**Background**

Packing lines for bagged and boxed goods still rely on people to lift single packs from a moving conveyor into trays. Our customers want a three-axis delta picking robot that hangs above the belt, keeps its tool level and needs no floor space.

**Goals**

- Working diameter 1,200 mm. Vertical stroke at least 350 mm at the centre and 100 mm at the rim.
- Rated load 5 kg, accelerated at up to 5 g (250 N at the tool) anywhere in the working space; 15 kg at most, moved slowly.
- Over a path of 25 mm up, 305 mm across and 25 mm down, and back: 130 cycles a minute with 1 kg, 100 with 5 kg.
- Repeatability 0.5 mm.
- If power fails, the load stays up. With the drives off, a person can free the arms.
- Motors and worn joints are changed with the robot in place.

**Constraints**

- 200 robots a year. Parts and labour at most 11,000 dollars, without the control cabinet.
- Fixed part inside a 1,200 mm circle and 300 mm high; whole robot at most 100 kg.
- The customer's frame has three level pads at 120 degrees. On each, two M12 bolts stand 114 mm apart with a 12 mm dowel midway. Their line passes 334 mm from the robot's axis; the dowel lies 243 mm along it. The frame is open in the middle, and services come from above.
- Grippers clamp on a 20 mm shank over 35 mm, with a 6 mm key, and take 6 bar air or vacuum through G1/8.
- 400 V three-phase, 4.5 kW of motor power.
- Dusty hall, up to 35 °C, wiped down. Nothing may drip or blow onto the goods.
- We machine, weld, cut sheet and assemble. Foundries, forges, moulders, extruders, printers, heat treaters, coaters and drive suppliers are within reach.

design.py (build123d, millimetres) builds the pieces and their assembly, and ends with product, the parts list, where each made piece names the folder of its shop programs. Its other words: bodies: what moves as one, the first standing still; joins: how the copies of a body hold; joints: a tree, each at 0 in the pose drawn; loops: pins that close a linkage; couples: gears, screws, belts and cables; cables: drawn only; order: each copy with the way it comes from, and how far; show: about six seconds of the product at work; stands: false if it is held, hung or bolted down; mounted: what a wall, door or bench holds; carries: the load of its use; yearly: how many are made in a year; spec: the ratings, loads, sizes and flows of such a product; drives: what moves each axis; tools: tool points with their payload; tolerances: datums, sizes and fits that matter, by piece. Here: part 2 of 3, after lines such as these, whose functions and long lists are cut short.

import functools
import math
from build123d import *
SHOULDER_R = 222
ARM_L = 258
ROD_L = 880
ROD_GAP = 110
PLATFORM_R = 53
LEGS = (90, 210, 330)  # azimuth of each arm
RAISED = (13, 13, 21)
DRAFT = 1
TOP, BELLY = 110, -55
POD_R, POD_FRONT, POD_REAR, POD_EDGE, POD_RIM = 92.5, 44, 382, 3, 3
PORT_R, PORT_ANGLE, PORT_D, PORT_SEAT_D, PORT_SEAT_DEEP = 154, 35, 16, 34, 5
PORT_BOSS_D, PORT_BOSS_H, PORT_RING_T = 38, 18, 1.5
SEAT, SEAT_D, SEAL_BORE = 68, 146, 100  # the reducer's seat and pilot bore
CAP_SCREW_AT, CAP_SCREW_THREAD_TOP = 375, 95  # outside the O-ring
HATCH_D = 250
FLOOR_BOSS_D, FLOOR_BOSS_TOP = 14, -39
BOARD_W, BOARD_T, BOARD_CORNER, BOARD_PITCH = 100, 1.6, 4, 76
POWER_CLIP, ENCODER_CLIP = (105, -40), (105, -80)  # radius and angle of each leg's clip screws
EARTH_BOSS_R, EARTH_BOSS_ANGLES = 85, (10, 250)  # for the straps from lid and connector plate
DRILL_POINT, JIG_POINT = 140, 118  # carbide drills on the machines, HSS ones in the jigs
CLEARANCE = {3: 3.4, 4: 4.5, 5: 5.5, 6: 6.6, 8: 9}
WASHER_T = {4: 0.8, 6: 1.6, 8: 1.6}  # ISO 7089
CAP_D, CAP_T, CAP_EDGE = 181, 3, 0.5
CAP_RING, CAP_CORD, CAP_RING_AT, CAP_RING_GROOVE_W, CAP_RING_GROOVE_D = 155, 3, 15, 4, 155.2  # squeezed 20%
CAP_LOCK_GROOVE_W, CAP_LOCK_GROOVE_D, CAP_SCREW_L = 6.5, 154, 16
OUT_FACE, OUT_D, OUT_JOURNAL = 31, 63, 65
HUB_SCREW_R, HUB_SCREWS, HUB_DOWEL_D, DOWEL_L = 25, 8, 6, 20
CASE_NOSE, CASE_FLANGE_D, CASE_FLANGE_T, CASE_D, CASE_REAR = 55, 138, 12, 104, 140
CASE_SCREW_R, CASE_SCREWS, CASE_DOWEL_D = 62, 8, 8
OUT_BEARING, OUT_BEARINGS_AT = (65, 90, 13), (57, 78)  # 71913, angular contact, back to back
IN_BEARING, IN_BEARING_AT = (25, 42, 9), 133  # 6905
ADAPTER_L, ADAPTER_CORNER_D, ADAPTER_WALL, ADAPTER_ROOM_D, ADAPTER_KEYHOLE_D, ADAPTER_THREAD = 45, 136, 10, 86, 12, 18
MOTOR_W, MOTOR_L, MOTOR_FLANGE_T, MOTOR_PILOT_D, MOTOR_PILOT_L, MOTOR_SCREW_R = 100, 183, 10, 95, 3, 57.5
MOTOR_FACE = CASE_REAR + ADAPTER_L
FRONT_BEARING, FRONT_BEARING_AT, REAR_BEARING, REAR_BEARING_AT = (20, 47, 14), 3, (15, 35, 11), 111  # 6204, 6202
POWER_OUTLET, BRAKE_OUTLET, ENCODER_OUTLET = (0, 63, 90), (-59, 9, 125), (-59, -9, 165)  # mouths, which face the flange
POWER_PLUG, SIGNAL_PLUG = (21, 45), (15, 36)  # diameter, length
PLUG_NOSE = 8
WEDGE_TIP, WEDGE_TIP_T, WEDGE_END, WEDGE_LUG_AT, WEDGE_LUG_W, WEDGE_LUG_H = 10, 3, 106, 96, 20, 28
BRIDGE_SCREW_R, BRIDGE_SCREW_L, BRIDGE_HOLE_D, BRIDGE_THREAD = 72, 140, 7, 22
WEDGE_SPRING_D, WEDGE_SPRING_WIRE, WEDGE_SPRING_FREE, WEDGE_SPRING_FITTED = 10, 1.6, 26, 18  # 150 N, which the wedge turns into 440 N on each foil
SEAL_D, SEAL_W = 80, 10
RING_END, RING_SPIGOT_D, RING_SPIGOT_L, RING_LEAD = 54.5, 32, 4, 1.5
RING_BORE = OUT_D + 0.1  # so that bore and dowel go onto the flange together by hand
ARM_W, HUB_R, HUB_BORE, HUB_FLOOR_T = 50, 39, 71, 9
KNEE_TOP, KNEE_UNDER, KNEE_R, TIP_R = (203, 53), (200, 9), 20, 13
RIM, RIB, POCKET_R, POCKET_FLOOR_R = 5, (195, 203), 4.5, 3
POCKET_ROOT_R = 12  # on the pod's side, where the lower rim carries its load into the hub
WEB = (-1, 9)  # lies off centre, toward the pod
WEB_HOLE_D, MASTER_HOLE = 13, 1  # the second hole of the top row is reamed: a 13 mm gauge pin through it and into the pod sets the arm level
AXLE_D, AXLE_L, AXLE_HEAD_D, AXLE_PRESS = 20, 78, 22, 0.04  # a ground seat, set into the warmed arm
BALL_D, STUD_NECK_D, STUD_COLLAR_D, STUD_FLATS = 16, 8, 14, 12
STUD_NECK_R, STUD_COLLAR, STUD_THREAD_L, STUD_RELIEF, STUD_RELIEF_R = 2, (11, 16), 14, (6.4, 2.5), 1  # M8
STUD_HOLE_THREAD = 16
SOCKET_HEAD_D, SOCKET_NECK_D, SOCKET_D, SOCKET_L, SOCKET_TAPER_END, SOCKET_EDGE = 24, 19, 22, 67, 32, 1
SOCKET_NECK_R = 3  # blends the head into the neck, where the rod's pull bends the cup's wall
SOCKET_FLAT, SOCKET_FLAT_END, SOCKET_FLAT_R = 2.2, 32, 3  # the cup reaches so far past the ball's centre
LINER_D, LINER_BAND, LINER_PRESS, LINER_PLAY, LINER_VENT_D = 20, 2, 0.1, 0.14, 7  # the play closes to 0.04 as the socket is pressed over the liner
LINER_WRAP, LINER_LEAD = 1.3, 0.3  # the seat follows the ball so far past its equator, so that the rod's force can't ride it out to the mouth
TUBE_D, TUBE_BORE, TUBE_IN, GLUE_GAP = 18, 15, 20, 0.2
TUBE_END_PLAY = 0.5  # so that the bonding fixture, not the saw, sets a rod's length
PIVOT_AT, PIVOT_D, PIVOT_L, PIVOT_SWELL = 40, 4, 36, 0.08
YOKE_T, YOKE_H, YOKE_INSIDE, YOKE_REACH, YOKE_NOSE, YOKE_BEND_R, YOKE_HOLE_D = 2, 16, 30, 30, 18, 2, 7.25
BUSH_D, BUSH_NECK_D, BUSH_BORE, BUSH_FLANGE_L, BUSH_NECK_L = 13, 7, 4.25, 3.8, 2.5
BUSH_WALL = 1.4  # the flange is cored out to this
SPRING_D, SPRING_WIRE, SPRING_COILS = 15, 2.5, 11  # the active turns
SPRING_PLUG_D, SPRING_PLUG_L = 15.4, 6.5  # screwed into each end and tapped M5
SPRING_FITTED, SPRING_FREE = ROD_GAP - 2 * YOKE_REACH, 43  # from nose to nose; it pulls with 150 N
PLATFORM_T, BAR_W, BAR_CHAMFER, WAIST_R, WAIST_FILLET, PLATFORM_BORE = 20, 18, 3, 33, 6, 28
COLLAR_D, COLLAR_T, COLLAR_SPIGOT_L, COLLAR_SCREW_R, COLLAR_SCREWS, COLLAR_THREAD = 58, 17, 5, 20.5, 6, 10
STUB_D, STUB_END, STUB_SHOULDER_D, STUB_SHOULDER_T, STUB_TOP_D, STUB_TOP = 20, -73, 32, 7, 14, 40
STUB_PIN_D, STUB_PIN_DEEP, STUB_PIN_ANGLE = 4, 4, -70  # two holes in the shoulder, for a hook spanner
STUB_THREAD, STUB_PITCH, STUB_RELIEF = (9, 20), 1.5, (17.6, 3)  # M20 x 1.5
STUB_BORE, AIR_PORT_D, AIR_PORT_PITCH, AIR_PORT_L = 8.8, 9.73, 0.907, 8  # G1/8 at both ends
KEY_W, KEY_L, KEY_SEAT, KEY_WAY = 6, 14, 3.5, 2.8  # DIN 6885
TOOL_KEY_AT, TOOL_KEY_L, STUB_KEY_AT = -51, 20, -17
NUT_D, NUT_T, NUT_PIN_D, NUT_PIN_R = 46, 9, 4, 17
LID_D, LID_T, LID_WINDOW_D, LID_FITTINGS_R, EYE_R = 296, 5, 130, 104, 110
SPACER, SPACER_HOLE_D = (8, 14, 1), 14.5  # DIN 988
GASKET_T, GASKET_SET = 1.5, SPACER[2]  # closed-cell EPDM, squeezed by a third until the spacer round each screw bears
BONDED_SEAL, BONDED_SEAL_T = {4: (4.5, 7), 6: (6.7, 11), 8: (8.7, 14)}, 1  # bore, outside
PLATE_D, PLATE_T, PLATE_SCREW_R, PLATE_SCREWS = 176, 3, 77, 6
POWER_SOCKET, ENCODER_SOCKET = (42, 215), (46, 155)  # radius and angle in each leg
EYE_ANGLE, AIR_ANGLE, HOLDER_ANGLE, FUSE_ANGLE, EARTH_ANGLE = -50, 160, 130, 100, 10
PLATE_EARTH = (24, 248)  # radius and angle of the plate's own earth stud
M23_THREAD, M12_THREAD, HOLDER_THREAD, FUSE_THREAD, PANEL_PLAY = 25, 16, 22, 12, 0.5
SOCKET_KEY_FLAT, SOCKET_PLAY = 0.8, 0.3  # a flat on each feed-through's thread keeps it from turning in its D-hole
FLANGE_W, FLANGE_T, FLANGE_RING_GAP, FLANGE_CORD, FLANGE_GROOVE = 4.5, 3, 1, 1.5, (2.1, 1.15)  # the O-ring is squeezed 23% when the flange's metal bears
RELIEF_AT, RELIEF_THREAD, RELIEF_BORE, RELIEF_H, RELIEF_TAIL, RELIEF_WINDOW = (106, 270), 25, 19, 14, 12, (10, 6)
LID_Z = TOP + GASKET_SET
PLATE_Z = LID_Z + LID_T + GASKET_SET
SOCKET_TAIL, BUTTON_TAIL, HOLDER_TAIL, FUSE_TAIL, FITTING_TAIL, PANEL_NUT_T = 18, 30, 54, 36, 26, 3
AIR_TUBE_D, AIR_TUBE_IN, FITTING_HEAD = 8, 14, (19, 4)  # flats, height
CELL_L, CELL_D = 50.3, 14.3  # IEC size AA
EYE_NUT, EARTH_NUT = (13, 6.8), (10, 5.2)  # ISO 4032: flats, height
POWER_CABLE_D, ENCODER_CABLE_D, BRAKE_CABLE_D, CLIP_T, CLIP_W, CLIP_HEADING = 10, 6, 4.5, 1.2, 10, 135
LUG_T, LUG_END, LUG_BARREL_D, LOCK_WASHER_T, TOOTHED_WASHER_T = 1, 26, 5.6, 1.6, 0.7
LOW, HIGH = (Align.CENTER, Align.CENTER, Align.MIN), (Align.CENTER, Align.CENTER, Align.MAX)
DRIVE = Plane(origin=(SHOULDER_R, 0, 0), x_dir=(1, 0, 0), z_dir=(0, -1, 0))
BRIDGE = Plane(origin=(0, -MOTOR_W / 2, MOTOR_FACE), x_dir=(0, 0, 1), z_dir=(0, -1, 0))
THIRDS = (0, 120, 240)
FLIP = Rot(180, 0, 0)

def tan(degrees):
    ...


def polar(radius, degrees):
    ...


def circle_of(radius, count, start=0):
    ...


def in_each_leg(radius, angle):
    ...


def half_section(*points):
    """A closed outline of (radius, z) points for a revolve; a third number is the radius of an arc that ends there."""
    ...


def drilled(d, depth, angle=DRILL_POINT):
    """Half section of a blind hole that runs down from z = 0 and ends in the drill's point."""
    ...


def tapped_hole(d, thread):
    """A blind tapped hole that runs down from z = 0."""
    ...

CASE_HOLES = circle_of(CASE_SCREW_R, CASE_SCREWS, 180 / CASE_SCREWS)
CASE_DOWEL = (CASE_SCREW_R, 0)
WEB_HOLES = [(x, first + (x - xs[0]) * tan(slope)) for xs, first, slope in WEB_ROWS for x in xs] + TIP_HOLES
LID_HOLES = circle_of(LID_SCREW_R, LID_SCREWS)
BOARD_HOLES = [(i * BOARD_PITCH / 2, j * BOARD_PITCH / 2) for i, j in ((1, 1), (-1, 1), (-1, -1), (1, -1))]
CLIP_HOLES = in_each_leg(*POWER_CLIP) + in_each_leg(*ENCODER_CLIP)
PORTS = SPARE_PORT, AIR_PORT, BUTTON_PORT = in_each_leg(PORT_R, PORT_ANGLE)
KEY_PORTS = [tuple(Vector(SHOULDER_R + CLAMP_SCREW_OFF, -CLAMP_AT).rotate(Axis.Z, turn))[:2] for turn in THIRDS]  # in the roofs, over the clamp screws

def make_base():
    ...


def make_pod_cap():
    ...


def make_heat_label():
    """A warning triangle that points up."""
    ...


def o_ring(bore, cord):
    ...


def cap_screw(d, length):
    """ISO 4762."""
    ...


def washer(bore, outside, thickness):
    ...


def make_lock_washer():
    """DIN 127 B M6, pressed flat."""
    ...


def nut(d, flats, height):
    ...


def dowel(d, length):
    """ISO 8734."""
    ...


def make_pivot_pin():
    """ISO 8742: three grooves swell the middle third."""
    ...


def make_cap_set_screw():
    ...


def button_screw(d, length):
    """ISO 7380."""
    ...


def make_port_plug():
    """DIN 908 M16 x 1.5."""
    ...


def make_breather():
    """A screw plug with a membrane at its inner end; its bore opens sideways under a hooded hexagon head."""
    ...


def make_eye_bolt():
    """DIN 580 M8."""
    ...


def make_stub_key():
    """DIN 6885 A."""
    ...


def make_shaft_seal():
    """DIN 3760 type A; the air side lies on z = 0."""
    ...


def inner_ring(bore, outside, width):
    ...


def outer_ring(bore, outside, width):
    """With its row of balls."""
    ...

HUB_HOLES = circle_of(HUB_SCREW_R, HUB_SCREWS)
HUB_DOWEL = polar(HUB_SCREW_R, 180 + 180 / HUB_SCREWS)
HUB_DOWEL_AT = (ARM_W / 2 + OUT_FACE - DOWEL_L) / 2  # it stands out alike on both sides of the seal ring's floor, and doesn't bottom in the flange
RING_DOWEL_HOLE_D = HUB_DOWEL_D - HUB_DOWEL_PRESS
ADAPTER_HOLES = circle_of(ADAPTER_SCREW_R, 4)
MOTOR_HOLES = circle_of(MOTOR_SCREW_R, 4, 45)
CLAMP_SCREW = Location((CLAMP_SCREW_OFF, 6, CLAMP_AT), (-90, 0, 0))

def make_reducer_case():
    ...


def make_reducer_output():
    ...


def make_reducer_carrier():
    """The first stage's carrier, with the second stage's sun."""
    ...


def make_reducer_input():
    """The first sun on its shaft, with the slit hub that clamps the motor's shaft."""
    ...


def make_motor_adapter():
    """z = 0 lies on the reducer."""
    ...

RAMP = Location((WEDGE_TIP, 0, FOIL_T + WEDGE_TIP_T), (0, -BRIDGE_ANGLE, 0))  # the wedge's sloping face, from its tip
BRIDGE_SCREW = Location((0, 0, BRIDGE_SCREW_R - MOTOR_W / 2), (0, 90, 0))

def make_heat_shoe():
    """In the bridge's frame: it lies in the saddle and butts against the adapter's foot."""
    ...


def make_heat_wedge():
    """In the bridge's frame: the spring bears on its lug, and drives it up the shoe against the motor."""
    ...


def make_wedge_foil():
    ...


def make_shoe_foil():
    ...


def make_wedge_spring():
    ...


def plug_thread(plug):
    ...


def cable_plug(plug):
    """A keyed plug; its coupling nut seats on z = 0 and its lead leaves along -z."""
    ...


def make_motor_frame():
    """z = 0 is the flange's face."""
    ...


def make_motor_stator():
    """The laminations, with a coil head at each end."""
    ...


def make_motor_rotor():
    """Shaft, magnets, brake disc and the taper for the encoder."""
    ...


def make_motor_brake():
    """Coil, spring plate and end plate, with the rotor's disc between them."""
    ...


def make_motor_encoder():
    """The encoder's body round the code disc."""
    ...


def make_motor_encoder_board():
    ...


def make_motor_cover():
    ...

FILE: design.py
def ring_outside():
    """The seal ring's outline from its spigot to the lead-in for the seal's lip."""
    face, spigot, r = ARM_W / 2, RING_SPIGOT_D / 2 - 0.02, SEAL_D / 2
    return [(spigot - 0.5, face - RING_SPIGOT_L), (spigot, face - RING_SPIGOT_L + 0.5), (spigot, face), (r - 1, face), (r, face + 1), (r, RING_END - RING_LEAD), (r - RING_LEAD / 2, RING_END)]


def make_seal_ring():
    """Lies between the reducer's flange and the arm; the seal's lip runs on it."""
    with BuildPart() as ring:
        revolve(half_section((0, ARM_W / 2 - RING_SPIGOT_L), *ring_outside(), (RING_BORE / 2 + 0.5, RING_END), (RING_BORE / 2, RING_END - 0.5), (RING_BORE / 2, OUT_FACE), (0, OUT_FACE)), Axis.Z)
        with Locations(*HUB_HOLES):
            Cylinder(CLEARANCE[8] / 2, OUT_FACE, align=LOW, mode=Mode.SUBTRACT)
        with Locations(HUB_DOWEL):
            Cylinder(RING_DOWEL_HOLE_D / 2, OUT_FACE, align=LOW, mode=Mode.SUBTRACT)
    return ring.part


# ================================================================ Upper arm

HUB_FLOOR = ARM_W / 2 - HUB_FLOOR_T


def touch(centre, radius, point, side):
    """Where a line from the point touches the circle."""
    dx, dy = point[0] - centre[0], point[1] - centre[1]
    x, y = polar(radius, math.degrees(math.atan2(dy, dx) + side * math.acos(radius / math.hypot(dx, dy))))
    return centre[0] + x, centre[1] + y


def arm_outline():
    hub, tip = (0, 0), (ARM_L, 0)
    hub_top, hub_under = touch(hub, HUB_R, KNEE_TOP, 1), touch(hub, HUB_R, KNEE_UNDER, -1)
    tip_top, tip_under = touch(tip, TIP_R, KNEE_TOP, -1), touch(tip, TIP_R, KNEE_UNDER, 1)
    with BuildSketch() as sketch:
        with BuildLine():
            FilletPolyline(hub_under, KNEE_UNDER, tip_under, radius=KNEE_R)
            ThreePointArc(tip_under, (ARM_L + TIP_R, 0), tip_top)
            FilletPolyline(tip_top, KNEE_TOP, hub_top, radius=KNEE_R)
            ThreePointArc(hub_top, (-HUB_R, 0), hub_under)
        make_face()
    return sketch.sketch


def arm_pockets(pod_side=False):
    """The long pocket and the one in the tip, inside the rim and either side of the knee's rib."""
    with BuildSketch() as sketch:
        offset(arm_outline(), -RIM)
        Circle(HUB_R, mode=Mode.SUBTRACT)
        if pod_side:
            fillet(sketch.vertices().sort_by(Axis.Y)[0], POCKET_ROOT_R)
        with Locations((ARM_L, 0)):
            Circle(TIP_R + 1, mode=Mode.SUBTRACT)
        with Locations((sum(RIB) / 2, 0)):
            Rectangle(RIB[1] - RIB[0], ARM_L, mode=Mode.SUBTRACT)
        offset(amount=-POCKET_R)  # in and out again: the corners take the cutter's radius
        offset(amount=POCKET_R)
    return sketch.sketch


def make_upper_arm():
    """In the drive's frame: x runs from the hub to the elbow."""
    side = ARM_W / 2
    with BuildPart() as arm:
        extrude(arm_outline(), side, both=True)
        extrude(Plane.XY.offset(WEB[0]) * arm_pockets(), ARM_W, dir=(0, 0, -1), mode=Mode.SUBTRACT)
        extrude(Plane.XY.offset(WEB[1]) * arm_pockets(pod_side=True), ARM_W, dir=(0, 0, 1), mode=Mode.SUBTRACT)
        fillet(arm.faces().filter_by(Plane.XY).filter_by(lambda floor: abs(floor.center().Z) < side - 1).edges(), POCKET_FLOOR_R)
        with Locations((0, 0, HUB_FLOOR)):
            Cylinder(HUB_BORE / 2, ARM_W, align=HIGH, mode=Mode.SUBTRACT)
        pilot, floor = RING_SPIGOT_D / 2, side - RING_SPIGOT_L - 0.5
        revolve(half_section((0, side), (pilot + 0.5, side), (pilot, side - 0.5), (pilot, floor), (0, floor)), Axis.Z, mode=Mode.SUBTRACT)
        with Locations((0, 0, side)):
            with Locations(*WEB_HOLES):
                Hole(WEB_HOLE_D / 2)
            with Locations(*HUB_HOLES):
                Hole(CLEARANCE[8] / 2)
            with Locations(HUB_DOWEL):
                Hole(HUB_DOWEL_D / 2)
        with Locations(Pos(ARM_L, 0, -side) * FLIP):
            CounterSinkHole(AXLE_D / 2, AXLE_D / 2 + 0.4, ARM_W, 90)
    return arm.part


def axle_outside():
    """From the headed end to the end that is pressed through."""
    end, head, seat, side = AXLE_L / 2, AXLE_HEAD_D / 2, (AXLE_D + AXLE_PRESS) / 2, ARM_W / 2
    nose = AXLE_D / 2 - 0.1
    return [(head - 0.5, -end), (head, 0.5 - end), (head, -side), (seat, -side), (seat, side - 1), (nose, side), (nose, end - 0.5), (nose - 0.5, end)]


def make_elbow_axle():
    with BuildPart() as axle:
        revolve(half_section((0, -AXLE_L / 2), *axle_outside(), (0, AXLE_L / 2)), Axis.Z)
        with Locations(Pos(0, 0, AXLE_L / 2), Pos(0, 0, -AXLE_L / 2) * FLIP):
            add(tapped_hole(8, STUD_HOLE_THREAD), mode=Mode.SUBTRACT)
    return axle.part


# ================================================================ Ball joints and forearms


STUD_WAIST = math.sqrt((BALL_D / 2 + STUD_NECK_R) ** 2 - (STUD_NECK_D / 2 + STUD_NECK_R) ** 2)  # where the neck is thinnest


def stud_outside():
    """From the ball's pole to the thread's end; the ball's centre is the origin. Neck and thread relief are rounded throughout."""
    r, neck, collar, (start, seat), (relief, width), round_ = BALL_D / 2, STUD_NECK_D / 2, STUD_COLLAR_D / 2, STUD_COLLAR, STUD_RELIEF, STUD_RELIEF_R
    end, share = seat + STUD_THREAD_L, r / (r + STUD_NECK_R)
    return [(0, -r), (r, 0, -r), (share * (neck + STUD_NECK_R), share * STUD_WAIST, -r), (neck, STUD_WAIST, STUD_NECK_R), (collar, start, collar - neck), (collar, seat),
            (relief / 2 + round_, seat), (relief / 2, seat + round_, round_), (relief / 2, seat + width - round_), (4, seat + width, round_), (4, end - 0.8), (3.2, end)]


def stud_hexagon():
    with BuildSketch() as sketch:
        RegularPolygon(STUD_FLATS / 2, 6, major_radius=False)
    return sketch.sketch


def make_ball_stud():
    with BuildPart() as stud:
        revolve(half_section(*stud_outside(), (0, STUD_COLLAR[1] + STUD_THREAD_L)), Axis.Z)
        with BuildSketch(Plane.XY.offset(STUD_COLLAR[1])):
            Circle(BALL_D)
            add(stud_hexagon(), mode=Mode.SUBTRACT)
        extrude(amount=STUD_WAIST - STUD_COLLAR[1], mode=Mode.SUBTRACT)
    return stud.part


def socket_outside():
    """From the head's pole to the tube's end; the ball's centre is the origin."""
    r, neck, shank = SOCKET_HEAD_D / 2, SOCKET_NECK_D / 2, SOCKET_D / 2
    waist, share = math.sqrt((r + SOCKET_NECK_R) ** 2 - (neck + SOCKET_NECK_R) ** 2), r / (r + SOCKET_NECK_R)
    return [(0, -r), (r, 0, -r), (share * (neck + SOCKET_NECK_R), share * waist, -r), (neck, waist, SOCKET_NECK_R),
            (shank, SOCKET_TAPER_END), (shank, SOCKET_L - SOCKET_EDGE), (shank - SOCKET_EDGE, SOCKET_L)]


LINER_BACK_R = math.hypot(LINER_D / 2, LINER_BAND)
TUBE_SEAT_D = TUBE_D + GLUE_GAP


def make_socket():
    """z runs along the rod; the cup opens toward +x, where the other rod of the pair lies."""
    bottom = SOCKET_L - TUBE_IN
    with BuildPart() as socket:
        revolve(half_section(*socket_outside(), (TUBE_SEAT_D / 2 + 0.4, SOCKET_L), (TUBE_SEAT_D / 2, SOCKET_L - 0.4), (TUBE_SEAT_D / 2, bottom), (0, bottom)), Axis.Z)
        with BuildSketch(Plane.XZ) as flat:  # clears the stud when the rod swings
            with Locations((SOCKET_FLAT, SOCKET_FLAT_END)):
                Rectangle(SOCKET_D, SOCKET_L, align=(Align.MIN, Align.MAX))
            fillet(flat.vertices().sort_by_distance((SOCKET_FLAT, SOCKET_FLAT_END, 0))[0], SOCKET_FLAT_R)
        extrude(amount=SOCKET_D, both=True, mode=Mode.SUBTRACT)
        revolve(Rot(0, 90, 0) * half_section((0, -LINER_BACK_R), (LINER_D / 2, -LINER_BAND, -LINER_BACK_R), (LINER_D / 2, SOCKET_FLAT - LINER_LEAD),
                                             (LINER_D / 2 + LINER_LEAD, SOCKET_FLAT), (0, SOCKET_FLAT)), Axis.X, mode=Mode.SUBTRACT)
        with Locations(Location((0, 0, PIVOT_AT), (90, 0, 0))):
            Hole(PIVOT_D / 2)
    return socket.part


def liner_section():
    """The mouth is toward +z; the ball's centre is the origin."""
    ball, band, vent = (BALL_D + LINER_PLAY) / 2, (LINER_D + LINER_PRESS) / 2, LINER_VENT_D / 2
    return [(vent, -math.sqrt(LINER_BACK_R**2 - vent**2)), (LINER_D / 2, -LINER_BAND, -LINER_BACK_R), (band, LINER_LEAD - LINER_BAND), (band, SOCKET_FLAT),
            (ball + LINER_LEAD, SOCKET_FLAT), (math.sqrt(ball**2 - LINER_WRAP**2), LINER_WRAP), (ball, 0, ball), (vent, -math.sqrt(ball**2 - vent**2), ball)]


def make_liner():
    with BuildPart() as liner:
        revolve(half_section(*liner_section()), Axis.Z)
    return liner.part


TUBE_START = SOCKET_L - TUBE_IN
TUBE_L = ROD_L - 2 * (TUBE_START + TUBE_END_PLAY)


def make_forearm_tube():
    return washer(TUBE_BORE, TUBE_D, TUBE_L)


def make_yoke():
    """The pivot runs along y through the origin; the nose points to +x."""
    def plan(grow):
        half, nose, reach = YOKE_INSIDE / 2 + grow, YOKE_NOSE / 2 - (YOKE_T - grow) * tan(22.5), YOKE_REACH - YOKE_T + grow
        with BuildSketch() as sketch:
            Polygon((-YOKE_H / 2, -half), (reach - half + nose, -half), (reach, -nose), (reach, nose), (reach - half + nose, half), (-YOKE_H / 2, half), align=None)
            fillet(sketch.vertices().filter_by(lambda v: v.X > 0), YOKE_BEND_R + grow)
        return sketch.sketch

    with BuildPart() as yoke:
        extrude(plan(YOKE_T), YOKE_H / 2, both=True)
        extrude(plan(0), YOKE_H, both=True, mode=Mode.SUBTRACT)
        with BuildSketch(Plane.XZ):
            Circle(YOKE_H / 2)
            Rectangle(2 * YOKE_REACH, YOKE_H, align=(Align.MIN, Align.CENTER))
            Circle(YOKE_HOLE_D / 2, mode=Mode.SUBTRACT)
        extrude(amount=YOKE_INSIDE, both=True, mode=Mode.INTERSECT)
        with BuildSketch(Plane.YZ.offset(YOKE_REACH)):  # for the screw into the spring's plug
            Circle(CLEARANCE[5] / 2)
        extrude(amount=-YOKE_T, mode=Mode.SUBTRACT)
    return yoke.part


def bush_section():
    """The flange faces the socket at z = 0; the neck carries the yoke."""
    end, hub, rim, deep = BUSH_FLANGE_L + BUSH_NECK_L, BUSH_NECK_D / 2, BUSH_D / 2 - BUSH_WALL, BUSH_FLANGE_L - BUSH_WALL
    return [(BUSH_BORE / 2, 0), (hub, 0), (hub + deep * tan(DRAFT), deep), (rim - deep * tan(DRAFT), deep), (rim, 0), (BUSH_D / 2 - BUSH_FLANGE_L * tan(DRAFT), 0),
            (BUSH_D / 2, BUSH_FLANGE_L), (BUSH_NECK_D / 2, BUSH_FLANGE_L), (BUSH_NECK_D / 2, end - 0.3), (BUSH_NECK_D / 2 - 0.3, end), (BUSH_BORE / 2, end)]


def make_yoke_bush():
    with BuildPart() as bush:
        revolve(half_section(*bush_section()), Axis.Z)
    return bush.part


def make_spring():
    """As fitted, along z from one yoke's nose to the other's."""
    pitch = (SPRING_FITTED - 2 * SPRING_PLUG_L) / SPRING_COILS
    with BuildPart() as spring:
        with BuildLine():
            coils = Helix(pitch, pitch * (SPRING_COILS + 1), (SPRING_D - SPRING_WIRE) / 2, center=(0, 0, SPRING_PLUG_L - pitch / 2))
        with BuildSketch(Plane(coils @ 0, z_dir=coils % 0)):
            Circle(SPRING_WIRE / 2)
        sweep(path=coils, is_frenet=True)
        with Locations(Pos(0, 0, 0), Pos(0, 0, SPRING_FITTED) * FLIP):
            add(washer(5, SPRING_PLUG_D, SPRING_PLUG_L))
    return spring.part


# ================================================================ Platform

COLLAR_HOLES = circle_of(COLLAR_SCREW_R, COLLAR_SCREWS, 30)
COLLAR_UNDER = -PLATFORM_T / 2 - COLLAR_T


def platform_outline():
    outer, inner, end = PLATFORM_R + BAR_W / 2, PLATFORM_R - BAR_W / 2, AXLE_L / 2
    lobe = [(inner, -end), (outer, -end), (outer, end), (inner, end), polar(WAIST_R, 60)]
    with BuildSketch() as sketch:
        Polygon(*[Vector(p).rotate(Axis.Z, turn) for turn in THIRDS for p in lobe], align=None)
        fillet(sketch.vertices().sort_by_distance((0, 0, 0))[:3], WAIST_FILLET)
    return sketch.sketch


def make_platform():
    """The origin lies in the plane of the six balls."""
    with BuildPart() as platform:
        extrude(platform_outline(), PLATFORM_T / 2, both=True)
        chamfer(platform.edges().filter_by(lambda e: abs(e.length - AXLE_L) < 0.01), BAR_CHAMFER)
        with Locations(Pos(0, 0, -PLATFORM_T / 2) * FLIP):
            CounterSinkHole(PLATFORM_BORE / 2, PLATFORM_BORE / 2 + 0.5, PLATFORM_T, 90)
            with Locations(*circle_of(COLLAR_SCREW_R, COLLAR_SCREWS)):
                add(tapped_hole(4, COLLAR_THREAD), mode=Mode.SUBTRACT)
        with PolarLocations(PLATFORM_R, 3), Locations(*[Location((0, side * AXLE_L / 2, 0), (-90 * side, 0, 0)) for side in (1, -1)]):
            add(tapped_hole(8, STUD_HOLE_THREAD), mode=Mode.SUBTRACT)
    return platform.part


def collar_outside():
    r, spigot, face = COLLAR_D / 2, PLATFORM_BORE / 2 - 0.02, -PLATFORM_T / 2
    return [(spigot - 0.5, face + COLLAR_SPIGOT_L), (spigot, face + COLLAR_SPIGOT_L - 0.5), (spigot, face), (r - 0.5, face), (r, face - 0.5), (r, COLLAR_UNDER + 0.5), (r - 0.5, COLLAR_UNDER)]


def make_tool_collar():
    top, bore = COLLAR_SPIGOT_L - PLATFORM_T / 2, STUB_D / 2
    with BuildPart() as collar:
        revolve(half_section((bore, top), *collar_outside(), (bore + 0.6, COLLAR_UNDER), (bore, COLLAR_UNDER + 0.6)), Axis.Z)
        with Locations(*COLLAR_HOLES):
            Hole(CLEARANCE[4] / 2)
        Box(bore + KEY_WAY, KEY_W, 4 * COLLAR_T, align=(Align.MIN, Align.CENTER, Align.CENTER), mode=Mode.SUBTRACT)
    return collar.part


def stub_outside():
    """From the tool's end to the upper end, where a fourth axis would take its joint."""
    r, shoulder, top, under = STUB_D / 2 - 0.01, STUB_SHOULDER_D / 2, STUB_TOP_D / 2, COLLAR_UNDER - STUB_SHOULDER_T
    (start, end), (relief, width) = STUB_THREAD, STUB_RELIEF
    return [(r - 1, STUB_END), (r, STUB_END + 1), (r, under), (shoulder - 0.5, under), (shoulder, under + 0.5), (shoulder, COLLAR_UNDER), (r, COLLAR_UNDER), (r, start - width),
            (relief / 2, start - width), (relief / 2, start), (r, start), (r, end - 1), (r - 1, end), (top, end), (top, STUB_TOP - 0.5), (top - 0.5, STUB_TOP)]


KEY_SEATS = ((TOOL_KEY_AT, TOOL_KEY_L), (STUB_KEY_AT, KEY_L))
STUB_PINS = [Rot(0, 0, STUB_PIN_ANGLE + turn) * Location((STUB_SHOULDER_D / 2, 0, COLLAR_UNDER - STUB_SHOULDER_T / 2), (0, 90, 0)) for turn in (0, 180)]


def make_tool_stub():
    with BuildPart() as stub:
        revolve(half_section((STUB_BORE / 2, STUB_END), *stub_outside(), (STUB_BORE / 2, STUB_TOP)), Axis.Z)
        with Locations(Pos(0, 0, STUB_TOP), Pos(0, 0, STUB_END) * FLIP):
            Cylinder(AIR_PORT_D / 2, AIR_PORT_L, align=HIGH, mode=Mode.SUBTRACT)
        with BuildSketch(Plane.YZ.offset(STUB_D / 2 - KEY_SEAT)):
            for at, length in KEY_SEATS:
                with Locations((0, at)):
                    SlotOverall(length, KEY_W, rotation=90)
        extrude(amount=KEY_SEAT, mode=Mode.SUBTRACT)
        for place in STUB_PINS:
            revolve(place * drilled(STUB_PIN_D, STUB_PIN_DEEP, JIG_POINT), Axis(place), mode=Mode.SUBTRACT)
    return stub.part


def make_stub_nut():
    r = NUT_D / 2
    with BuildPart() as ring:
        revolve(half_section((STUB_D / 2, 0), (r - 0.5, 0), (r, 0.5), (r, NUT_T - 0.5), (r - 0.5, NUT_T), (STUB_D / 2, NUT_T)), Axis.Z)
        with Locations((0, 0, NUT_T)), PolarLocations(NUT_PIN_R, 2):  # for a pin spanner
            Hole(NUT_PIN_D / 2)
    return ring.part


# ================================================================ Lid and wiring

PLATE_HOLES = circle_of(PLATE_SCREW_R, PLATE_SCREWS)
EYES = in_each_leg(EYE_R, EYE_ANGLE)
AIR_INLET, HOLDER, FUSE, EARTH_STUD = (polar(LID_FITTINGS_R, angle) for angle in (AIR_ANGLE, HOLDER_ANGLE, FUSE_ANGLE, EARTH_ANGLE))
POWER_SOCKETS, ENCODER_SOCKETS = in_each_leg(*POWER_SOCKET), in_each_leg(*ENCODER_SOCKET)
SIGNAL_SOCKETS = [*ENCODER_SOCKETS, (0, 0)]
RELIEF = polar(*RELIEF_AT)
# Each sheet: outside diameter, and its holes as (diameter, places); a D-hole also has the depth of its flat, which lies toward -x.
LID_SHEET = LID_D, [(CLEARANCE[6], [*LID_HOLES, EARTH_STUD]), (CLEARANCE[8], EYES), (PORT_D + PANEL_PLAY, [AIR_INLET]), (HOLDER_THREAD + PANEL_PLAY, [HOLDER]),
                    (FUSE_THREAD + PANEL_PLAY, [FUSE]), (RELIEF_THREAD + PANEL_PLAY, [RELIEF]), (LID_WINDOW_D, [(0, 0)])]
LID_GASKET_SHEET = LID_D, [(SPACER_HOLE_D, LID_HOLES), (HATCH_D + 4, [(0, 0)])]
PLATE_SHEET = PLATE_D, [(CLEARANCE[4], PLATE_HOLES), (CLEARANCE[6], [polar(*PLATE_EARTH)]),
                        (M12_THREAD + SOCKET_PLAY, SIGNAL_SOCKETS, SOCKET_KEY_FLAT), (M23_THREAD + SOCKET_PLAY, POWER_SOCKETS, SOCKET_KEY_FLAT)]
PLATE_GASKET_SHEET = PLATE_D, [(SPACER_HOLE_D, PLATE_HOLES), (LID_WINDOW_D + 2, [(0, 0)])]


def d_shape(d, flat=0):
    """A circle, with a flat of that depth toward -x."""
    with BuildSketch() as sketch:
        Circle(d / 2)
        if flat:
            split(bisect_by=Plane.YZ.offset(flat - d / 2))
    return sketch.sketch


def disc_with_holes(d, holes):
    with BuildSketch() as sketch:
        Circle(d / 2)
        for size, places, *flat in holes:
            hole = d_shape(size, *flat)
            with Locations(*places):
                add(hole, mode=Mode.SUBTRACT)
    return sketch.sketch


def make_lid():
    with BuildPart() as lid:
        extrude(disc_with_holes(*LID_SHEET), LID_T)
        with Locations(*PLATE_HOLES):
            Hole(2)  # tapped M4
    return lid.part


def make_lid_gasket():
    with BuildPart() as gasket:
        extrude(disc_with_holes(*LID_GASKET_SHEET), GASKET_T)
    return gasket.part


def make_connector_plate():
    with BuildPart() as plate:
        extrude(disc_with_holes(*PLATE_SHEET), PLATE_T)
    return plate.part


def make_plate_gasket():
    with BuildPart() as gasket:
        extrude(disc_with_holes(*PLATE_GASKET_SHEET), GASKET_T)
    return gasket.part


def make_brake_board():
    with BuildPart() as board:
        with BuildSketch():
            RectangleRounded(BOARD_W, BOARD_W, BOARD_CORNER)
            with Locations(*BOARD_HOLES):
                Circle(1.6, mode=Mode.SUBTRACT)
        extrude(amount=BOARD_T)
    return board.part


def sealing_flange(thread):
    """From a flange's top edge to its thread; the face that seats on z = 0 has a groove for an O-ring."""
    r, (width, depth) = thread / 2, FLANGE_GROOVE
    inner = r + FLANGE_RING_GAP
    return [(r + FLANGE_W, FLANGE_T), (r + FLANGE_W, 0), (inner + width, 0), (inner + width, depth), (inner, depth), (inner, 0), (r, 0)]


def flange_ring(thread):
    """Bore and cord of the O-ring in that groove."""
    return thread + 2 * FLANGE_RING_GAP, FLANGE_CORD


def make_relief_valve():
    r, bore, hood = RELIEF_THREAD / 2, RELIEF_BORE / 2, RELIEF_THREAD / 2 + FLANGE_W
    with BuildPart() as valve:
        revolve(half_section((0, RELIEF_H), (hood - 1, RELIEF_H), (hood, RELIEF_H - 1), *sealing_flange(RELIEF_THREAD), (r, -RELIEF_TAIL), (bore, -RELIEF_TAIL), (bore, FLANGE_T), (0, FLANGE_T),
                             (0, FLANGE_T + 1), (bore + 2, FLANGE_T + 1), (bore + 2, FLANGE_T), (hood - 2, FLANGE_T), (hood - 2, RELIEF_H - 2), (0, RELIEF_H - 2)), Axis.Z)
        with Locations((0, 0, FLANGE_T)), PolarLocations(hood - 1, 6):
            Box(FLANGE_W, *RELIEF_WINDOW, align=LOW, mode=Mode.SUBTRACT)
    return valve.part

def panel_socket(thread, mate, height, pins, plug):
    """A keyed round feed-through, fitted from the front, with a socket for that plug in its tail; its flange seats on z = 0."""
    tail, mouth, floor = thread / 2 - 1, plug_thread(plug) / 2, PLUG_NOSE + 1 - SOCKET_TAIL
    with BuildPart() as shell:
        revolve(half_section((0, height - 8), (mate / 2 - 1.5, height - 8), (mate / 2 - 1.5, height), (mate / 2, height), (mate / 2, FLANGE_T), *sealing_flange(thread),
                             (thread / 2, 4 - SOCKET_TAIL), (tail, 4 - SOCKET_TAIL), (tail, -SOCKET_TAIL), (mouth, -SOCKET_TAIL), (mouth, floor), (0, floor)), Axis.Z)
        with Locations((SOCKET_KEY_FLAT - thread / 2, 0, 0)):
            Box(thread, thread, SOCKET_TAIL, align=(Align.MAX, Align.CENTER, Align.MAX), mode=Mode.SUBTRACT)
        with Locations((0, 0, height - 8)):
            with PolarLocations(mate / 4.5, pins, 180 / pins):
                Cylinder(mate / 26, 6, align=LOW)
            with Locations((mate / 2 - 1.5, 0)):
                Box(1.4, 1.2, 7, align=LOW)
        with Locations((0, 0, floor)):
            Box(1, 3, 3, align=(Align.CENTER, Align.MIN, Align.MAX))
    return shell.part


def make_release_button():
    """Lies sunk in its port's seat, so that nothing presses it by chance."""
    r = PORT_D / 2
    with BuildPart() as button:
        revolve(half_section((0, 2), (r - 2.3, 2), (r - 2.3, 1), (r - 2, 1), (r - 2, 2), (r + 0.7, 2), (r + 1.5, 1.2), (r + 1.5, 0), (r, 0), (r, -16), (r - 1, -16), (r - 1, -BUTTON_TAIL), (0, -BUTTON_TAIL)), Axis.Z)
    return button.part


def make_air_fitting():
    """A bulkhead fitting: G1/8 in its head, and a push-in socket for the tube in its tail."""
    (flats, head), r, tube = FITTING_HEAD, PORT_D / 2, AIR_TUBE_D / 2
    with BuildPart() as fitting:
        with BuildSketch():
            RegularPolygon(flats / 2, 6, major_radius=False)
        extrude(amount=head)
        revolve(half_section((0, 0), (r, 0), (r, -16), (r - 1, -16), (r - 1, 3 - FITTING_TAIL), (tube + 1, 3 - FITTING_TAIL), (tube + 1, 1 - FITTING_TAIL), (r - 1.5, 1 - FITTING_TAIL),
                             (r - 1.5, -FITTING_TAIL), (0, -FITTING_TAIL)), Axis.Z)
        revolve(half_section((0, head), (AIR_PORT_D / 2, head), (AIR_PORT_D / 2, head - AIR_PORT_L), (tube - 1, head - AIR_PORT_L), (tube - 1, AIR_TUBE_IN - FITTING_TAIL),
                             (tube, AIR_TUBE_IN - FITTING_TAIL), (tube, -FITTING_TAIL), (0, -FITTING_TAIL)), Axis.Z, mode=Mode.SUBTRACT)
    return fitting.part


def make_cell_holder():
    r, bore = HOLDER_THREAD / 2, CELL_D / 2 + 0.3
    with BuildPart() as holder:
        revolve(half_section((0, -CELL_L - 1), (bore, -CELL_L - 1), (bore, -2), (9, -2), (9, 6), (r + 2, 6), (r + 2, 0), (r, 0), (r, -14), (r - 1.5, -14), (r - 1.5, -HOLDER_TAIL), (0, -HOLDER_TAIL)), Axis.Z)
    return holder.part


def make_fuse_holder():
    r = FUSE_THREAD / 2
    with BuildPart() as holder:
        revolve(half_section((0, 6), (r - 1, 6), (r - 1, 3), (r + 1.5, 3), (r + 1.5, 0), (r, 0), (r, -12), (r - 1, -12), (r - 1, -FUSE_TAIL), (0, -FUSE_TAIL)), Axis.Z)
        with Locations((0, 0, 6)):  # the carrier's slot
            Box(2 * r, 1.2, 1.5, align=HIGH, mode=Mode.SUBTRACT)
    return holder.part


def make_cell_cap():
    with BuildPart() as cap:
        revolve(half_section((0, 12), (11, 12), (12, 11), (12, 6), (9, 6), (9, -1), (0, -1)), Axis.Z)
        with Locations((0, 0, 12)):  # coin slot
            Box(14, 2, 2, align=HIGH, mode=Mode.SUBTRACT)
    return cap.part


def make_backup_cell():
    with BuildPart() as cell:
        revolve(half_section((0, 0), (CELL_D / 2, 0), (CELL_D / 2, CELL_L - 1.2), (2.5, CELL_L - 1.2), (2.5, CELL_L), (0, CELL_L)), Axis.Z)
    return cell.part


def clip_reach(d):
    return d / 2 + 8


def cable_clip(d):
    """A nylon P-clip; its screw is the origin, and the cable runs along y at -x."""
    with BuildPart() as clip:
        with BuildSketch(Plane.XZ):
            with Locations((-clip_reach(d), d / 2 + CLIP_T)):
                Circle(d / 2 + CLIP_T)
            with Locations((5, 0)):
                Rectangle(clip_reach(d) + 5, 2 * CLIP_T, align=(Align.MAX, Align.MIN))
            with Locations((-clip_reach(d), d / 2 + CLIP_T)):
                Circle(d / 2, mode=Mode.SUBTRACT)
        extrude(amount=CLIP_W / 2, both=True)
        Hole(2.2)
    return clip.part


def make_earth_lug():
    with BuildPart() as lug:
        with BuildSketch():
            Circle(6)
            Rectangle(14, 4.8, align=(Align.MIN, Align.CENTER))
            Circle(3.2, mode=Mode.SUBTRACT)
        extrude(amount=LUG_T)
        with BuildSketch(Plane.YZ.offset(LUG_END)), Locations((0, LUG_BARREL_D / 2)):
            Circle(LUG_BARREL_D / 2)
        extrude(amount=12 - LUG_END)
    return lug.part


# ================================================================ Where everything stands


def platform_centre():
    """The lower point that lies a forearm's length from all three elbows, seen from between the shoulders."""
    a, b, c = (Vector(SHOULDER_R - PLATFORM_R + out, 0, up).rotate(Axis.Z, azimuth) for azimuth, angle in zip(LEGS, RAISED) for out, up in [polar(ARM_L, angle)])
    u, v = b - a, c - a
    normal = u.cross(v)
    middle = a + (normal.cross(u) * v.dot(v) + v.cross(normal) * u.dot(u)) / (2 * normal.dot(normal))
    return middle - normal.normalized() * math.sqrt(ROD_L**2 - (middle - a).length ** 2)


SHOULDER_Z = -platform_centre().Z - STUB_END  # the robot hangs from a frame, with the stub's end at z = 0
BASE_AT = Pos(0, 0, SHOULDER_Z) * Rot(0, 0, LEGS[0])
LEG_AT = [Pos(0, 0, SHOULDER_Z) * Rot(0, 0, azimuth) for azimuth in LEGS]
DRIVE_AT = [leg * DRIVE.location for leg in LEG_AT]
MOTOR_AT = [drive * Pos(0, 0, MOTOR_FACE) for drive in DRIVE_AT]
BRIDGE_AT = [drive * BRIDGE.location for drive in DRIVE_AT]
ARM_AT = [drive * Rot(0, 0, angle) for drive, angle in zip(DRIVE_AT, RAISED)]
LID_AT, PLATE_AT, FLOOR_AT = (BASE_AT * Pos(0, 0, z) for z in (LID_Z, PLATE_Z, FLOOR_BOSS_TOP))


def point(place, x=0, y=0, z=0):
    return (place * Pos(x, y, z)).position


def way(place, x=0, y=0, z=0):
    return (point(place, x, y, z) - place.position).normalized()


def shoulders_for(x, y, depth):
    """The three shoulder values that put the platform at x, y and a depth under the shoulders."""
    values = {}
    for k, azimuth in enumerate(LEGS):
        spot = Vector(x, y).rotate(Axis.Z, -azimuth)
        out = spot.X + PLATFORM_R - SHOULDER_R
        reach = math.hypot(out, depth)
        angle = math.atan2(-depth, out) + math.acos((ARM_L**2 + reach**2 + spot.Y**2 - ROD_L**2) / (2 * ARM_L * reach))
        values[f"shoulder {k + 1}"] = round(math.degrees(angle) - RAISED[k], 1)
    return values


PLATFORM_AT = Pos(0, 0, SHOULDER_Z) * Pos(platform_centre())
SIDES, ENDS = (1, -1), (0, 1)  # the two rods of a pair; elbow and platform
BALLS = [(k, side, end) for k in range(3) for side in SIDES for end in ENDS]


def ball(k, side, end):
    middle = PLATFORM_AT.position + way(LEG_AT[k], 1) * PLATFORM_R if end else point(ARM_AT[k], ARM_L)
    return middle + way(LEG_AT[k], y=side) * ROD_GAP / 2


def inward(k, side):
    return way(LEG_AT[k], y=-side)


def socket_at(k, side, end):
    along = (ball(k, side, 1 - end) - ball(k, side, end)).normalized()
    return Plane(ball(k, side, end), along.cross(inward(k, side)).cross(along), along).location


def yoke_at(k, side, end):
    socket = socket_at(k, side, end)
    return Plane(point(socket, z=PIVOT_AT), inward(k, side), inward(k, side).cross(way(socket, y=1))).location


def at_each(places, holes, z=0, turn=Rot(0, 0, 0)):
    return [place * Pos(x, y, z) * turn for place in places for x, y in holes]


SOCKET_AT, YOKE_AT = [socket_at(*b) for b in BALLS], [yoke_at(*b) for b in BALLS]
STUD_AT = [Plane(ball(k, side, end), (0, 0, 1), inward(k, side)).location for k, side, end in BALLS]
CLIP_AT = [[leg * Pos(*polar(*clip), FLOOR_BOSS_TOP) * Rot(0, 0, CLIP_HEADING - 90) for leg in LEG_AT] for clip in (POWER_CLIP, ENCODER_CLIP)]
TAILS = PLATE_Z + PLATE_T - SOCKET_TAIL  # height of the feed-throughs' inner ends
MOTOR_PLUG_AT = [[motor * Pos(mouth) for motor in MOTOR_AT] for mouth in (POWER_OUTLET, BRAKE_OUTLET, ENCODER_OUTLET)]
PLATE_PLUG_AT = [at_each([BASE_AT], places, TAILS) for places in (POWER_SOCKETS, [(0, 0)], ENCODER_SOCKETS)]
PORT_AT = at_each([BASE_AT], PORTS, BELLY + PORT_SEAT_DEEP, FLIP)
PLUGGED_AT = at_each([BASE_AT], KEY_PORTS, TOP - PORT_SEAT_DEEP)
AIR_AT = [PORT_AT[1], LID_AT * Pos(*AIR_INLET, LID_T)]
# The four bare earth seats: two on the floor, one under the lid and one under the plate.
EARTH_AT = [*(FLOOR_AT * Rot(0, 0, angle) * Pos(EARTH_BOSS_R, 0) * Rot(0, 0, -70) for angle in EARTH_BOSS_ANGLES),
            LID_AT * Pos(EARTH_STUD) * Rot(0, 0, -80) * FLIP, PLATE_AT * Pos(polar(*PLATE_EARTH)) * Rot(0, 0, PLATE_EARTH[1]) * FLIP]
LUG_AT = [seat * Pos(0, 0, TOOTHED_WASHER_T) for seat in EARTH_AT]
LUG_STACK = LUG_T + WASHER_T[6] + LOCK_WASHER_T
STUD_SEAL_AT = [LID_AT * Pos(*EARTH_STUD, LID_T), PLATE_AT * Pos(*polar(*PLATE_EARTH), PLATE_T)]
TERMINAL_AT = STUD_SEAL_AT[0] * Pos(0, 0, BONDED_SEAL_T + EARTH_NUT[1])  # the site's earth lead goes between two washers here

if __name__ == "__main__":
    cap, heat_label, cap_ring, set_screw, seal, seal_ring = make_pod_cap(), make_heat_label(), o_ring(CAP_RING, CAP_CORD), make_cap_set_screw(), make_shaft_seal(), make_seal_ring()
    case, output, carrier, pinion, adapter = make_reducer_case(), make_reducer_output(), make_reducer_carrier(), make_reducer_input(), make_motor_adapter()
    frame, stator, rotor, brake = make_motor_frame(), make_motor_stator(), make_motor_rotor(), make_motor_brake()
    encoder, encoder_board, motor_cover = make_motor_encoder(), make_motor_encoder_board(), make_motor_cover()
    inner, outer = ({size: ring(*size) for size in (OUT_BEARING, IN_BEARING, FRONT_BEARING, REAR_BEARING)} for ring in (inner_ring, outer_ring))
    shoe, wedge, shoe_foil, wedge_foil = make_heat_shoe(), make_heat_wedge(), make_shoe_foil(), make_wedge_foil()
    wedge_spring, wedge_screw = make_wedge_spring(), cap_screw(6, BRIDGE_SCREW_L)
    power_plug, signal_plug = cable_plug(POWER_PLUG), cable_plug(SIGNAL_PLUG)
    arm, axle, stud, socket, liner, tube = make_upper_arm(), make_elbow_axle(), make_ball_stud(), make_socket(), make_liner(), make_forearm_tube()
    yoke, bush, spring, pivot, hub_dowel = make_yoke(), make_yoke_bush(), make_spring(), make_pivot_pin(), dowel(HUB_DOWEL_D, DOWEL_L)
    m3x8, m4x10, m6x16, m6x20, m6x25, m6x30, m8x25, m8x30 = (cap_screw(*size) for size in ((3, 8), (4, 10), (6, 16), (6, 20), (6, 25), (6, 30), (8, 25), (8, 30)))
    case_dowel, spring_screw, air_fitting, earth_nut = dowel(CASE_DOWEL_D, DOWEL_L), button_screw(5, 8), make_air_fitting(), nut(6, *EARTH_NUT)
    m8_washer, toothed_washer = washer(8.4, 16, WASHER_T[8]), washer(6.4, 11, TOOTHED_WASHER_T)
    lock_washer, spacer, bonded_seal = make_lock_washer(), washer(*SPACER), {d: washer(*size, BONDED_SEAL_T) for d, size in BONDED_SEAL.items()}
    collar_screw, m4_washer, m6_washer = button_screw(4, 25), washer(4.3, 9, WASHER_T[4]), washer(6.4, 12, WASHER_T[6])
    port_plug, port_ring, eye, eye_nut, lug = make_port_plug(), washer(PORT_D + 0.2, 20, PORT_RING_T), make_eye_bolt(), nut(8, *EYE_NUT), make_earth_lug()
    power_socket, encoder_socket = panel_socket(M23_THREAD, 23, 22, 4, POWER_PLUG), panel_socket(M12_THREAD, 12, 13, 8, SIGNAL_PLUG)
    m25_ring, m16_ring, ring_z = o_ring(*flange_ring(M23_THREAD)), o_ring(*flange_ring(M12_THREAD)), FLANGE_GROOVE[1] / 2
    m25_nut, m16_nut = nut(M23_THREAD, 30, PANEL_NUT_T), nut(M12_THREAD, 19, PANEL_NUT_T)
    power_clip, encoder_clip = cable_clip(POWER_CABLE_D), cable_clip(ENCODER_CABLE_D)
    assembly = Compound(children=[
        BASE_AT * make_base(),  # Base-1
        *[at * Pos(0, 0, POD_REAR) * cap for at in DRIVE_AT],  # Pod cap
        *[at * Pos(0, 0, POD_REAR + CAP_T) * heat_label for at in DRIVE_AT],  # Heat label
        *[at * Pos(0, 0, POD_REAR - CAP_RING_AT) * cap_ring for at in DRIVE_AT],  # Cap O-ring
        *[at * Location((0, CAP_LOCK_GROOVE_D / 2 + CAP_SCREW_L, CAP_SCREW_AT), (-90, 0, 0)) * set_screw for at in DRIVE_AT],  # Cap set screw
        *[at * port_ring for at in (PORT_AT[0], *PLUGGED_AT)],  # Port sealing ring
        PLUGGED_AT[0] * Pos(0, 0, PORT_RING_T) * make_breather(),  # Breather-1
        *[at * Pos(0, 0, PORT_RING_T) * port_plug for at in (PORT_AT[0], *PLUGGED_AT[1:])],  # Port plug
        PORT_AT[2] * make_release_button(),  # Brake release button-1
        *[at * air_fitting for at in AIR_AT],  # Air fitting
        *[at * case for at in DRIVE_AT],  # Reducer case
        *[at * output for at in ARM_AT],  # Reducer output
        *[at * carrier for at in DRIVE_AT],  # Reducer carrier
        *[at * pinion for at in DRIVE_AT],  # Reducer input
        *[at * Pos(0, 0, z) * outer[OUT_BEARING] for at in DRIVE_AT for z in OUT_BEARINGS_AT],  # Output bearing outer ring
        *[at * Pos(0, 0, z) * inner[OUT_BEARING] for at in DRIVE_AT for z in OUT_BEARINGS_AT],  # Output bearing inner ring
        *[at * Pos(0, 0, IN_BEARING_AT) * outer[IN_BEARING] for at in DRIVE_AT],  # Input bearing outer ring
        *[at * Pos(0, 0, IN_BEARING_AT) * inner[IN_BEARING] for at in DRIVE_AT],  # Input bearing inner ring
        *[at * CLAMP_SCREW * m6x16 for at in DRIVE_AT],  # Clamp screw
        *[at * Pos(*CASE_DOWEL, SEAT + CASE_FLANGE_T - DOWEL_L) * case_dowel for at in DRIVE_AT],  # Reducer dowel
        *[at * m6x25 for at in at_each(DRIVE_AT, CASE_HOLES, SEAT + CASE_FLANGE_T)],  # Reducer screw
        *[at * Pos(0, 0, CASE_REAR) * adapter for at in DRIVE_AT],  # Motor adapter
        *[at * m6x20 for at in at_each(DRIVE_AT, ADAPTER_HOLES, CASE_REAR + ADAPTER_WALL)],  # Adapter screw
        *[at * frame for at in MOTOR_AT],  # Motor frame
        *[at * stator for at in MOTOR_AT],  # Motor stator
        *[at * rotor for at in MOTOR_AT],  # Motor rotor
        *[at * Pos(0, 0, FRONT_BEARING_AT) * outer[FRONT_BEARING] for at in MOTOR_AT],  # Front bearing outer ring
        *[at * Pos(0, 0, FRONT_BEARING_AT) * inner[FRONT_BEARING] for at in MOTOR_AT],  # Front bearing inner ring
        *[at * Pos(0, 0, REAR_BEARING_AT) * outer[REAR_BEARING] for at in MOTOR_AT],  # Rear bearing outer ring
        *[at * Pos(0, 0, REAR_BEARING_AT) * inner[REAR_BEARING] for at in MOTOR_AT],  # Rear bearing inner ring
        *[at * brake for at in MOTOR_AT],  # Motor brake
        *[at * encoder for at in MOTOR_AT],  # Encoder
        *[at * encoder_board for at in MOTOR_AT],  # Encoder board
        *[at * motor_cover for at in MOTOR_AT],  # Encoder cover
        *[at * m8x25 for at in at_each(MOTOR_AT, MOTOR_HOLES, MOTOR_FLANGE_T)],  # Motor screw
        *[at * shoe for at in BRIDGE_AT],  # Heat shoe
        *[at * shoe_foil for at in BRIDGE_AT],  # Shoe foil
        *[at * wedge for at in BRIDGE_AT],  # Heat wedge
        *[at * face * wedge_foil for at in BRIDGE_AT for face in (Pos(WEDGE_TIP, 0, 0), RAMP)],  # Wedge foil
        *[at * BRIDGE_SCREW * Pos(0, 0, WEDGE_END) * wedge_spring for at in BRIDGE_AT],  # Wedge spring
        *[at * BRIDGE_SCREW * Pos(0, 0, WEDGE_END + WEDGE_SPRING_FITTED) * wedge_screw for at in BRIDGE_AT],  # Wedge screw
        *[at * power_plug for at in MOTOR_PLUG_AT[0] + PLATE_PLUG_AT[0]],  # Power plug
        *[at * signal_plug for at in MOTOR_PLUG_AT[1]],  # Brake plug
        PLATE_PLUG_AT[1][0] * signal_plug,  # Brake supply plug-1
        *[at * signal_plug for at in MOTOR_PLUG_AT[2] + PLATE_PLUG_AT[2]],  # Encoder plug
        *[at * Pos(0, 0, CASE_NOSE - SEAL_W) * seal for at in DRIVE_AT],  # Shaft seal
        *[at * seal_ring for at in ARM_AT],  # Seal ring
        *[at * Pos(*HUB_DOWEL, HUB_DOWEL_AT) * hub_dowel for at in ARM_AT],  # Hub dowel
        *[at * arm for at in ARM_AT],  # Upper arm
        *[at * m8_washer for at in at_each(ARM_AT, HUB_HOLES, HUB_FLOOR, FLIP)],  # Hub washer
        *[at * m8x30 for at in at_each(ARM_AT, HUB_HOLES, HUB_FLOOR - WASHER_T[8], FLIP)],  # Hub screw
        *[at * Pos(ARM_L, 0, 0) * axle for at in ARM_AT],  # Elbow axle
        *[at * stud for at in STUD_AT],  # Ball stud
        *[at * socket for at in SOCKET_AT],  # Socket
        *[at * Rot(0, 90, 0) * liner for at in SOCKET_AT],  # Liner
        *[at * Pos(0, 0, TUBE_START + TUBE_END_PLAY) * tube for at in SOCKET_AT[::2]],  # Forearm tube
        *[at * Location((0, PIVOT_L / 2, PIVOT_AT), (90, 0, 0)) * pivot for at in SOCKET_AT],  # Pivot pin
        *[at * Location((0, side * (YOKE_INSIDE / 2 - BUSH_FLANGE_L), PIVOT_AT), (-90 * side, 0, 0)) * bush for at in SOCKET_AT for side in SIDES],  # Yoke bush
        *[at * yoke for at in YOKE_AT],  # Yoke
        *[yoke_at(k, 1, end) * Location((YOKE_REACH, 0, 0), (0, 90, 0)) * spring for k in range(3) for end in ENDS],  # Spring
        *[at * Location((YOKE_REACH - YOKE_T, 0, 0), (0, -90, 0)) * spring_screw for at in YOKE_AT],  # Spring screw
        PLATFORM_AT * Rot(0, 0, LEGS[0]) * make_platform(),  # Platform-1
        PLATFORM_AT * make_tool_collar(),  # Tool collar-1
        *[at * collar_screw for at in at_each([PLATFORM_AT], COLLAR_HOLES, COLLAR_UNDER, FLIP)],  # Collar screw
        PLATFORM_AT * make_tool_stub(),  # Tool stub-1
        PLATFORM_AT * Location((STUB_D / 2 - KEY_SEAT, 0, STUB_KEY_AT), (0, 90, 0)) * make_stub_key(),  # Stub key-1
        PLATFORM_AT * Pos(0, 0, PLATFORM_T / 2) * make_stub_nut(),  # Stub nut-1
        FLOOR_AT * make_brake_board(),  # Brake board-1
        *[at * m3x8 for at in at_each([FLOOR_AT], BOARD_HOLES, BOARD_T)],  # Board screw
        *[at * power_clip for at in CLIP_AT[0]],  # Power cable clip
        *[at * encoder_clip for at in CLIP_AT[1]],  # Encoder cable clip
        *[at * m4_washer for at in at_each([FLOOR_AT], CLIP_HOLES, 2 * CLIP_T)],  # Clip washer
        *[at * m4x10 for at in at_each([FLOOR_AT], CLIP_HOLES, 2 * CLIP_T + WASHER_T[4])],  # Clip screw
        *[at * toothed_washer for at in EARTH_AT],  # Earth toothed washer
        *[at * lug for at in LUG_AT],  # Earth lug
        *[at * Pos(0, 0, LUG_T) * m6_washer for at in LUG_AT],  # Earth washer
        *[at * Pos(0, 0, LUG_T + WASHER_T[6]) * lock_washer for at in LUG_AT],  # Earth lock washer
        *[at * Pos(0, 0, LUG_STACK) * m6x16 for at in LUG_AT[:2]],  # Earth screw
        *[at * Pos(0, 0, LUG_STACK) * m6x30 for at in LUG_AT[2:]],  # Earth stud
        *[at * bonded_seal[6] for at in STUD_SEAL_AT],  # Earth stud seal
        *[at * Pos(0, 0, BONDED_SEAL_T) * earth_nut for at in STUD_SEAL_AT],  # Earth nut
        *[TERMINAL_AT * Pos(0, 0, n * WASHER_T[6]) * m6_washer for n in range(2)],  # Terminal washer
        TERMINAL_AT * Pos(0, 0, 2 * WASHER_T[6]) * earth_nut,  # Terminal nut-1
        BASE_AT * Pos(0, 0, TOP) * make_lid_gasket(),  # Lid gasket-1
        *[at * spacer for at in at_each([BASE_AT], LID_HOLES, TOP)],  # Lid spacer
        LID_AT * make_lid(),  # Lid-1
        *[at * m6x16 for at in at_each([LID_AT], LID_HOLES, LID_T)],  # Lid screw
        *[at * bonded_seal[8] for at in at_each([LID_AT], EYES, LID_T)],  # Eye seal
        *[LID_AT * Rot(0, 0, EYE_ANGLE + turn) * Pos(EYE_R, 0, LID_T + BONDED_SEAL_T) * eye for turn in THIRDS],  # Lifting eye
        *[at * eye_nut for at in at_each([LID_AT], EYES, 0, FLIP)],  # Eye nut
        LID_AT * Pos(AIR_INLET) * FLIP * m16_nut,  # Air fitting nut-1
        LID_AT * Pos(*HOLDER, LID_T) * make_cell_holder(),  # Cell holder-1
        LID_AT * Pos(HOLDER) * FLIP * nut(HOLDER_THREAD, 26, PANEL_NUT_T),  # Cell holder nut-1
        LID_AT * Pos(*HOLDER, LID_T - CELL_L - 1) * make_backup_cell(),  # Backup cell-1
        LID_AT * Pos(*HOLDER, LID_T) * make_cell_cap(),  # Cell cap-1
        LID_AT * Pos(*FUSE, LID_T) * make_fuse_holder(),  # Cell fuse holder-1
        LID_AT * Pos(FUSE) * FLIP * nut(FUSE_THREAD, 14, PANEL_NUT_T),  # Fuse holder nut-1
        LID_AT * Pos(*RELIEF, LID_T) * make_relief_valve(),  # Relief valve-1
        LID_AT * Pos(*RELIEF, LID_T + ring_z) * m25_ring,  # Relief valve O-ring-1
        LID_AT * Pos(RELIEF) * FLIP * m25_nut,  # Relief valve nut-1
        LID_AT * Pos(0, 0, LID_T) * make_plate_gasket(),  # Plate gasket-1
        *[at * spacer for at in at_each([LID_AT], PLATE_HOLES, LID_T)],  # Plate spacer
        PLATE_AT * make_connector_plate(),  # Connector plate-1
        *[at * bonded_seal[4] for at in at_each([PLATE_AT], PLATE_HOLES, PLATE_T)],  # Plate screw seal
        *[at * m4x10 for at in at_each([PLATE_AT], PLATE_HOLES, PLATE_T + BONDED_SEAL_T)],  # Plate screw
        *[at * power_socket for at in at_each([PLATE_AT], POWER_SOCKETS, PLATE_T)],  # Power inlet
        *[at * m25_ring for at in at_each([PLATE_AT], POWER_SOCKETS, PLATE_T + ring_z)],  # Power inlet O-ring
        *[at * m25_nut for at in at_each([PLATE_AT], POWER_SOCKETS, 0, FLIP)],  # Power inlet nut
        *[at * encoder_socket for at in at_each([PLATE_AT], ENCODER_SOCKETS, PLATE_T)],  # Encoder connector
        PLATE_AT * Pos(0, 0, PLATE_T) * panel_socket(M12_THREAD, 12, 13, 12, SIGNAL_PLUG),  # Brake connector-1
        *[at * m16_ring for at in at_each([PLATE_AT], SIGNAL_SOCKETS, PLATE_T + ring_z)],  # Connector O-ring
        *[at * m16_nut for at in at_each([PLATE_AT], SIGNAL_SOCKETS, 0, FLIP)],  # Connector nut
    ])
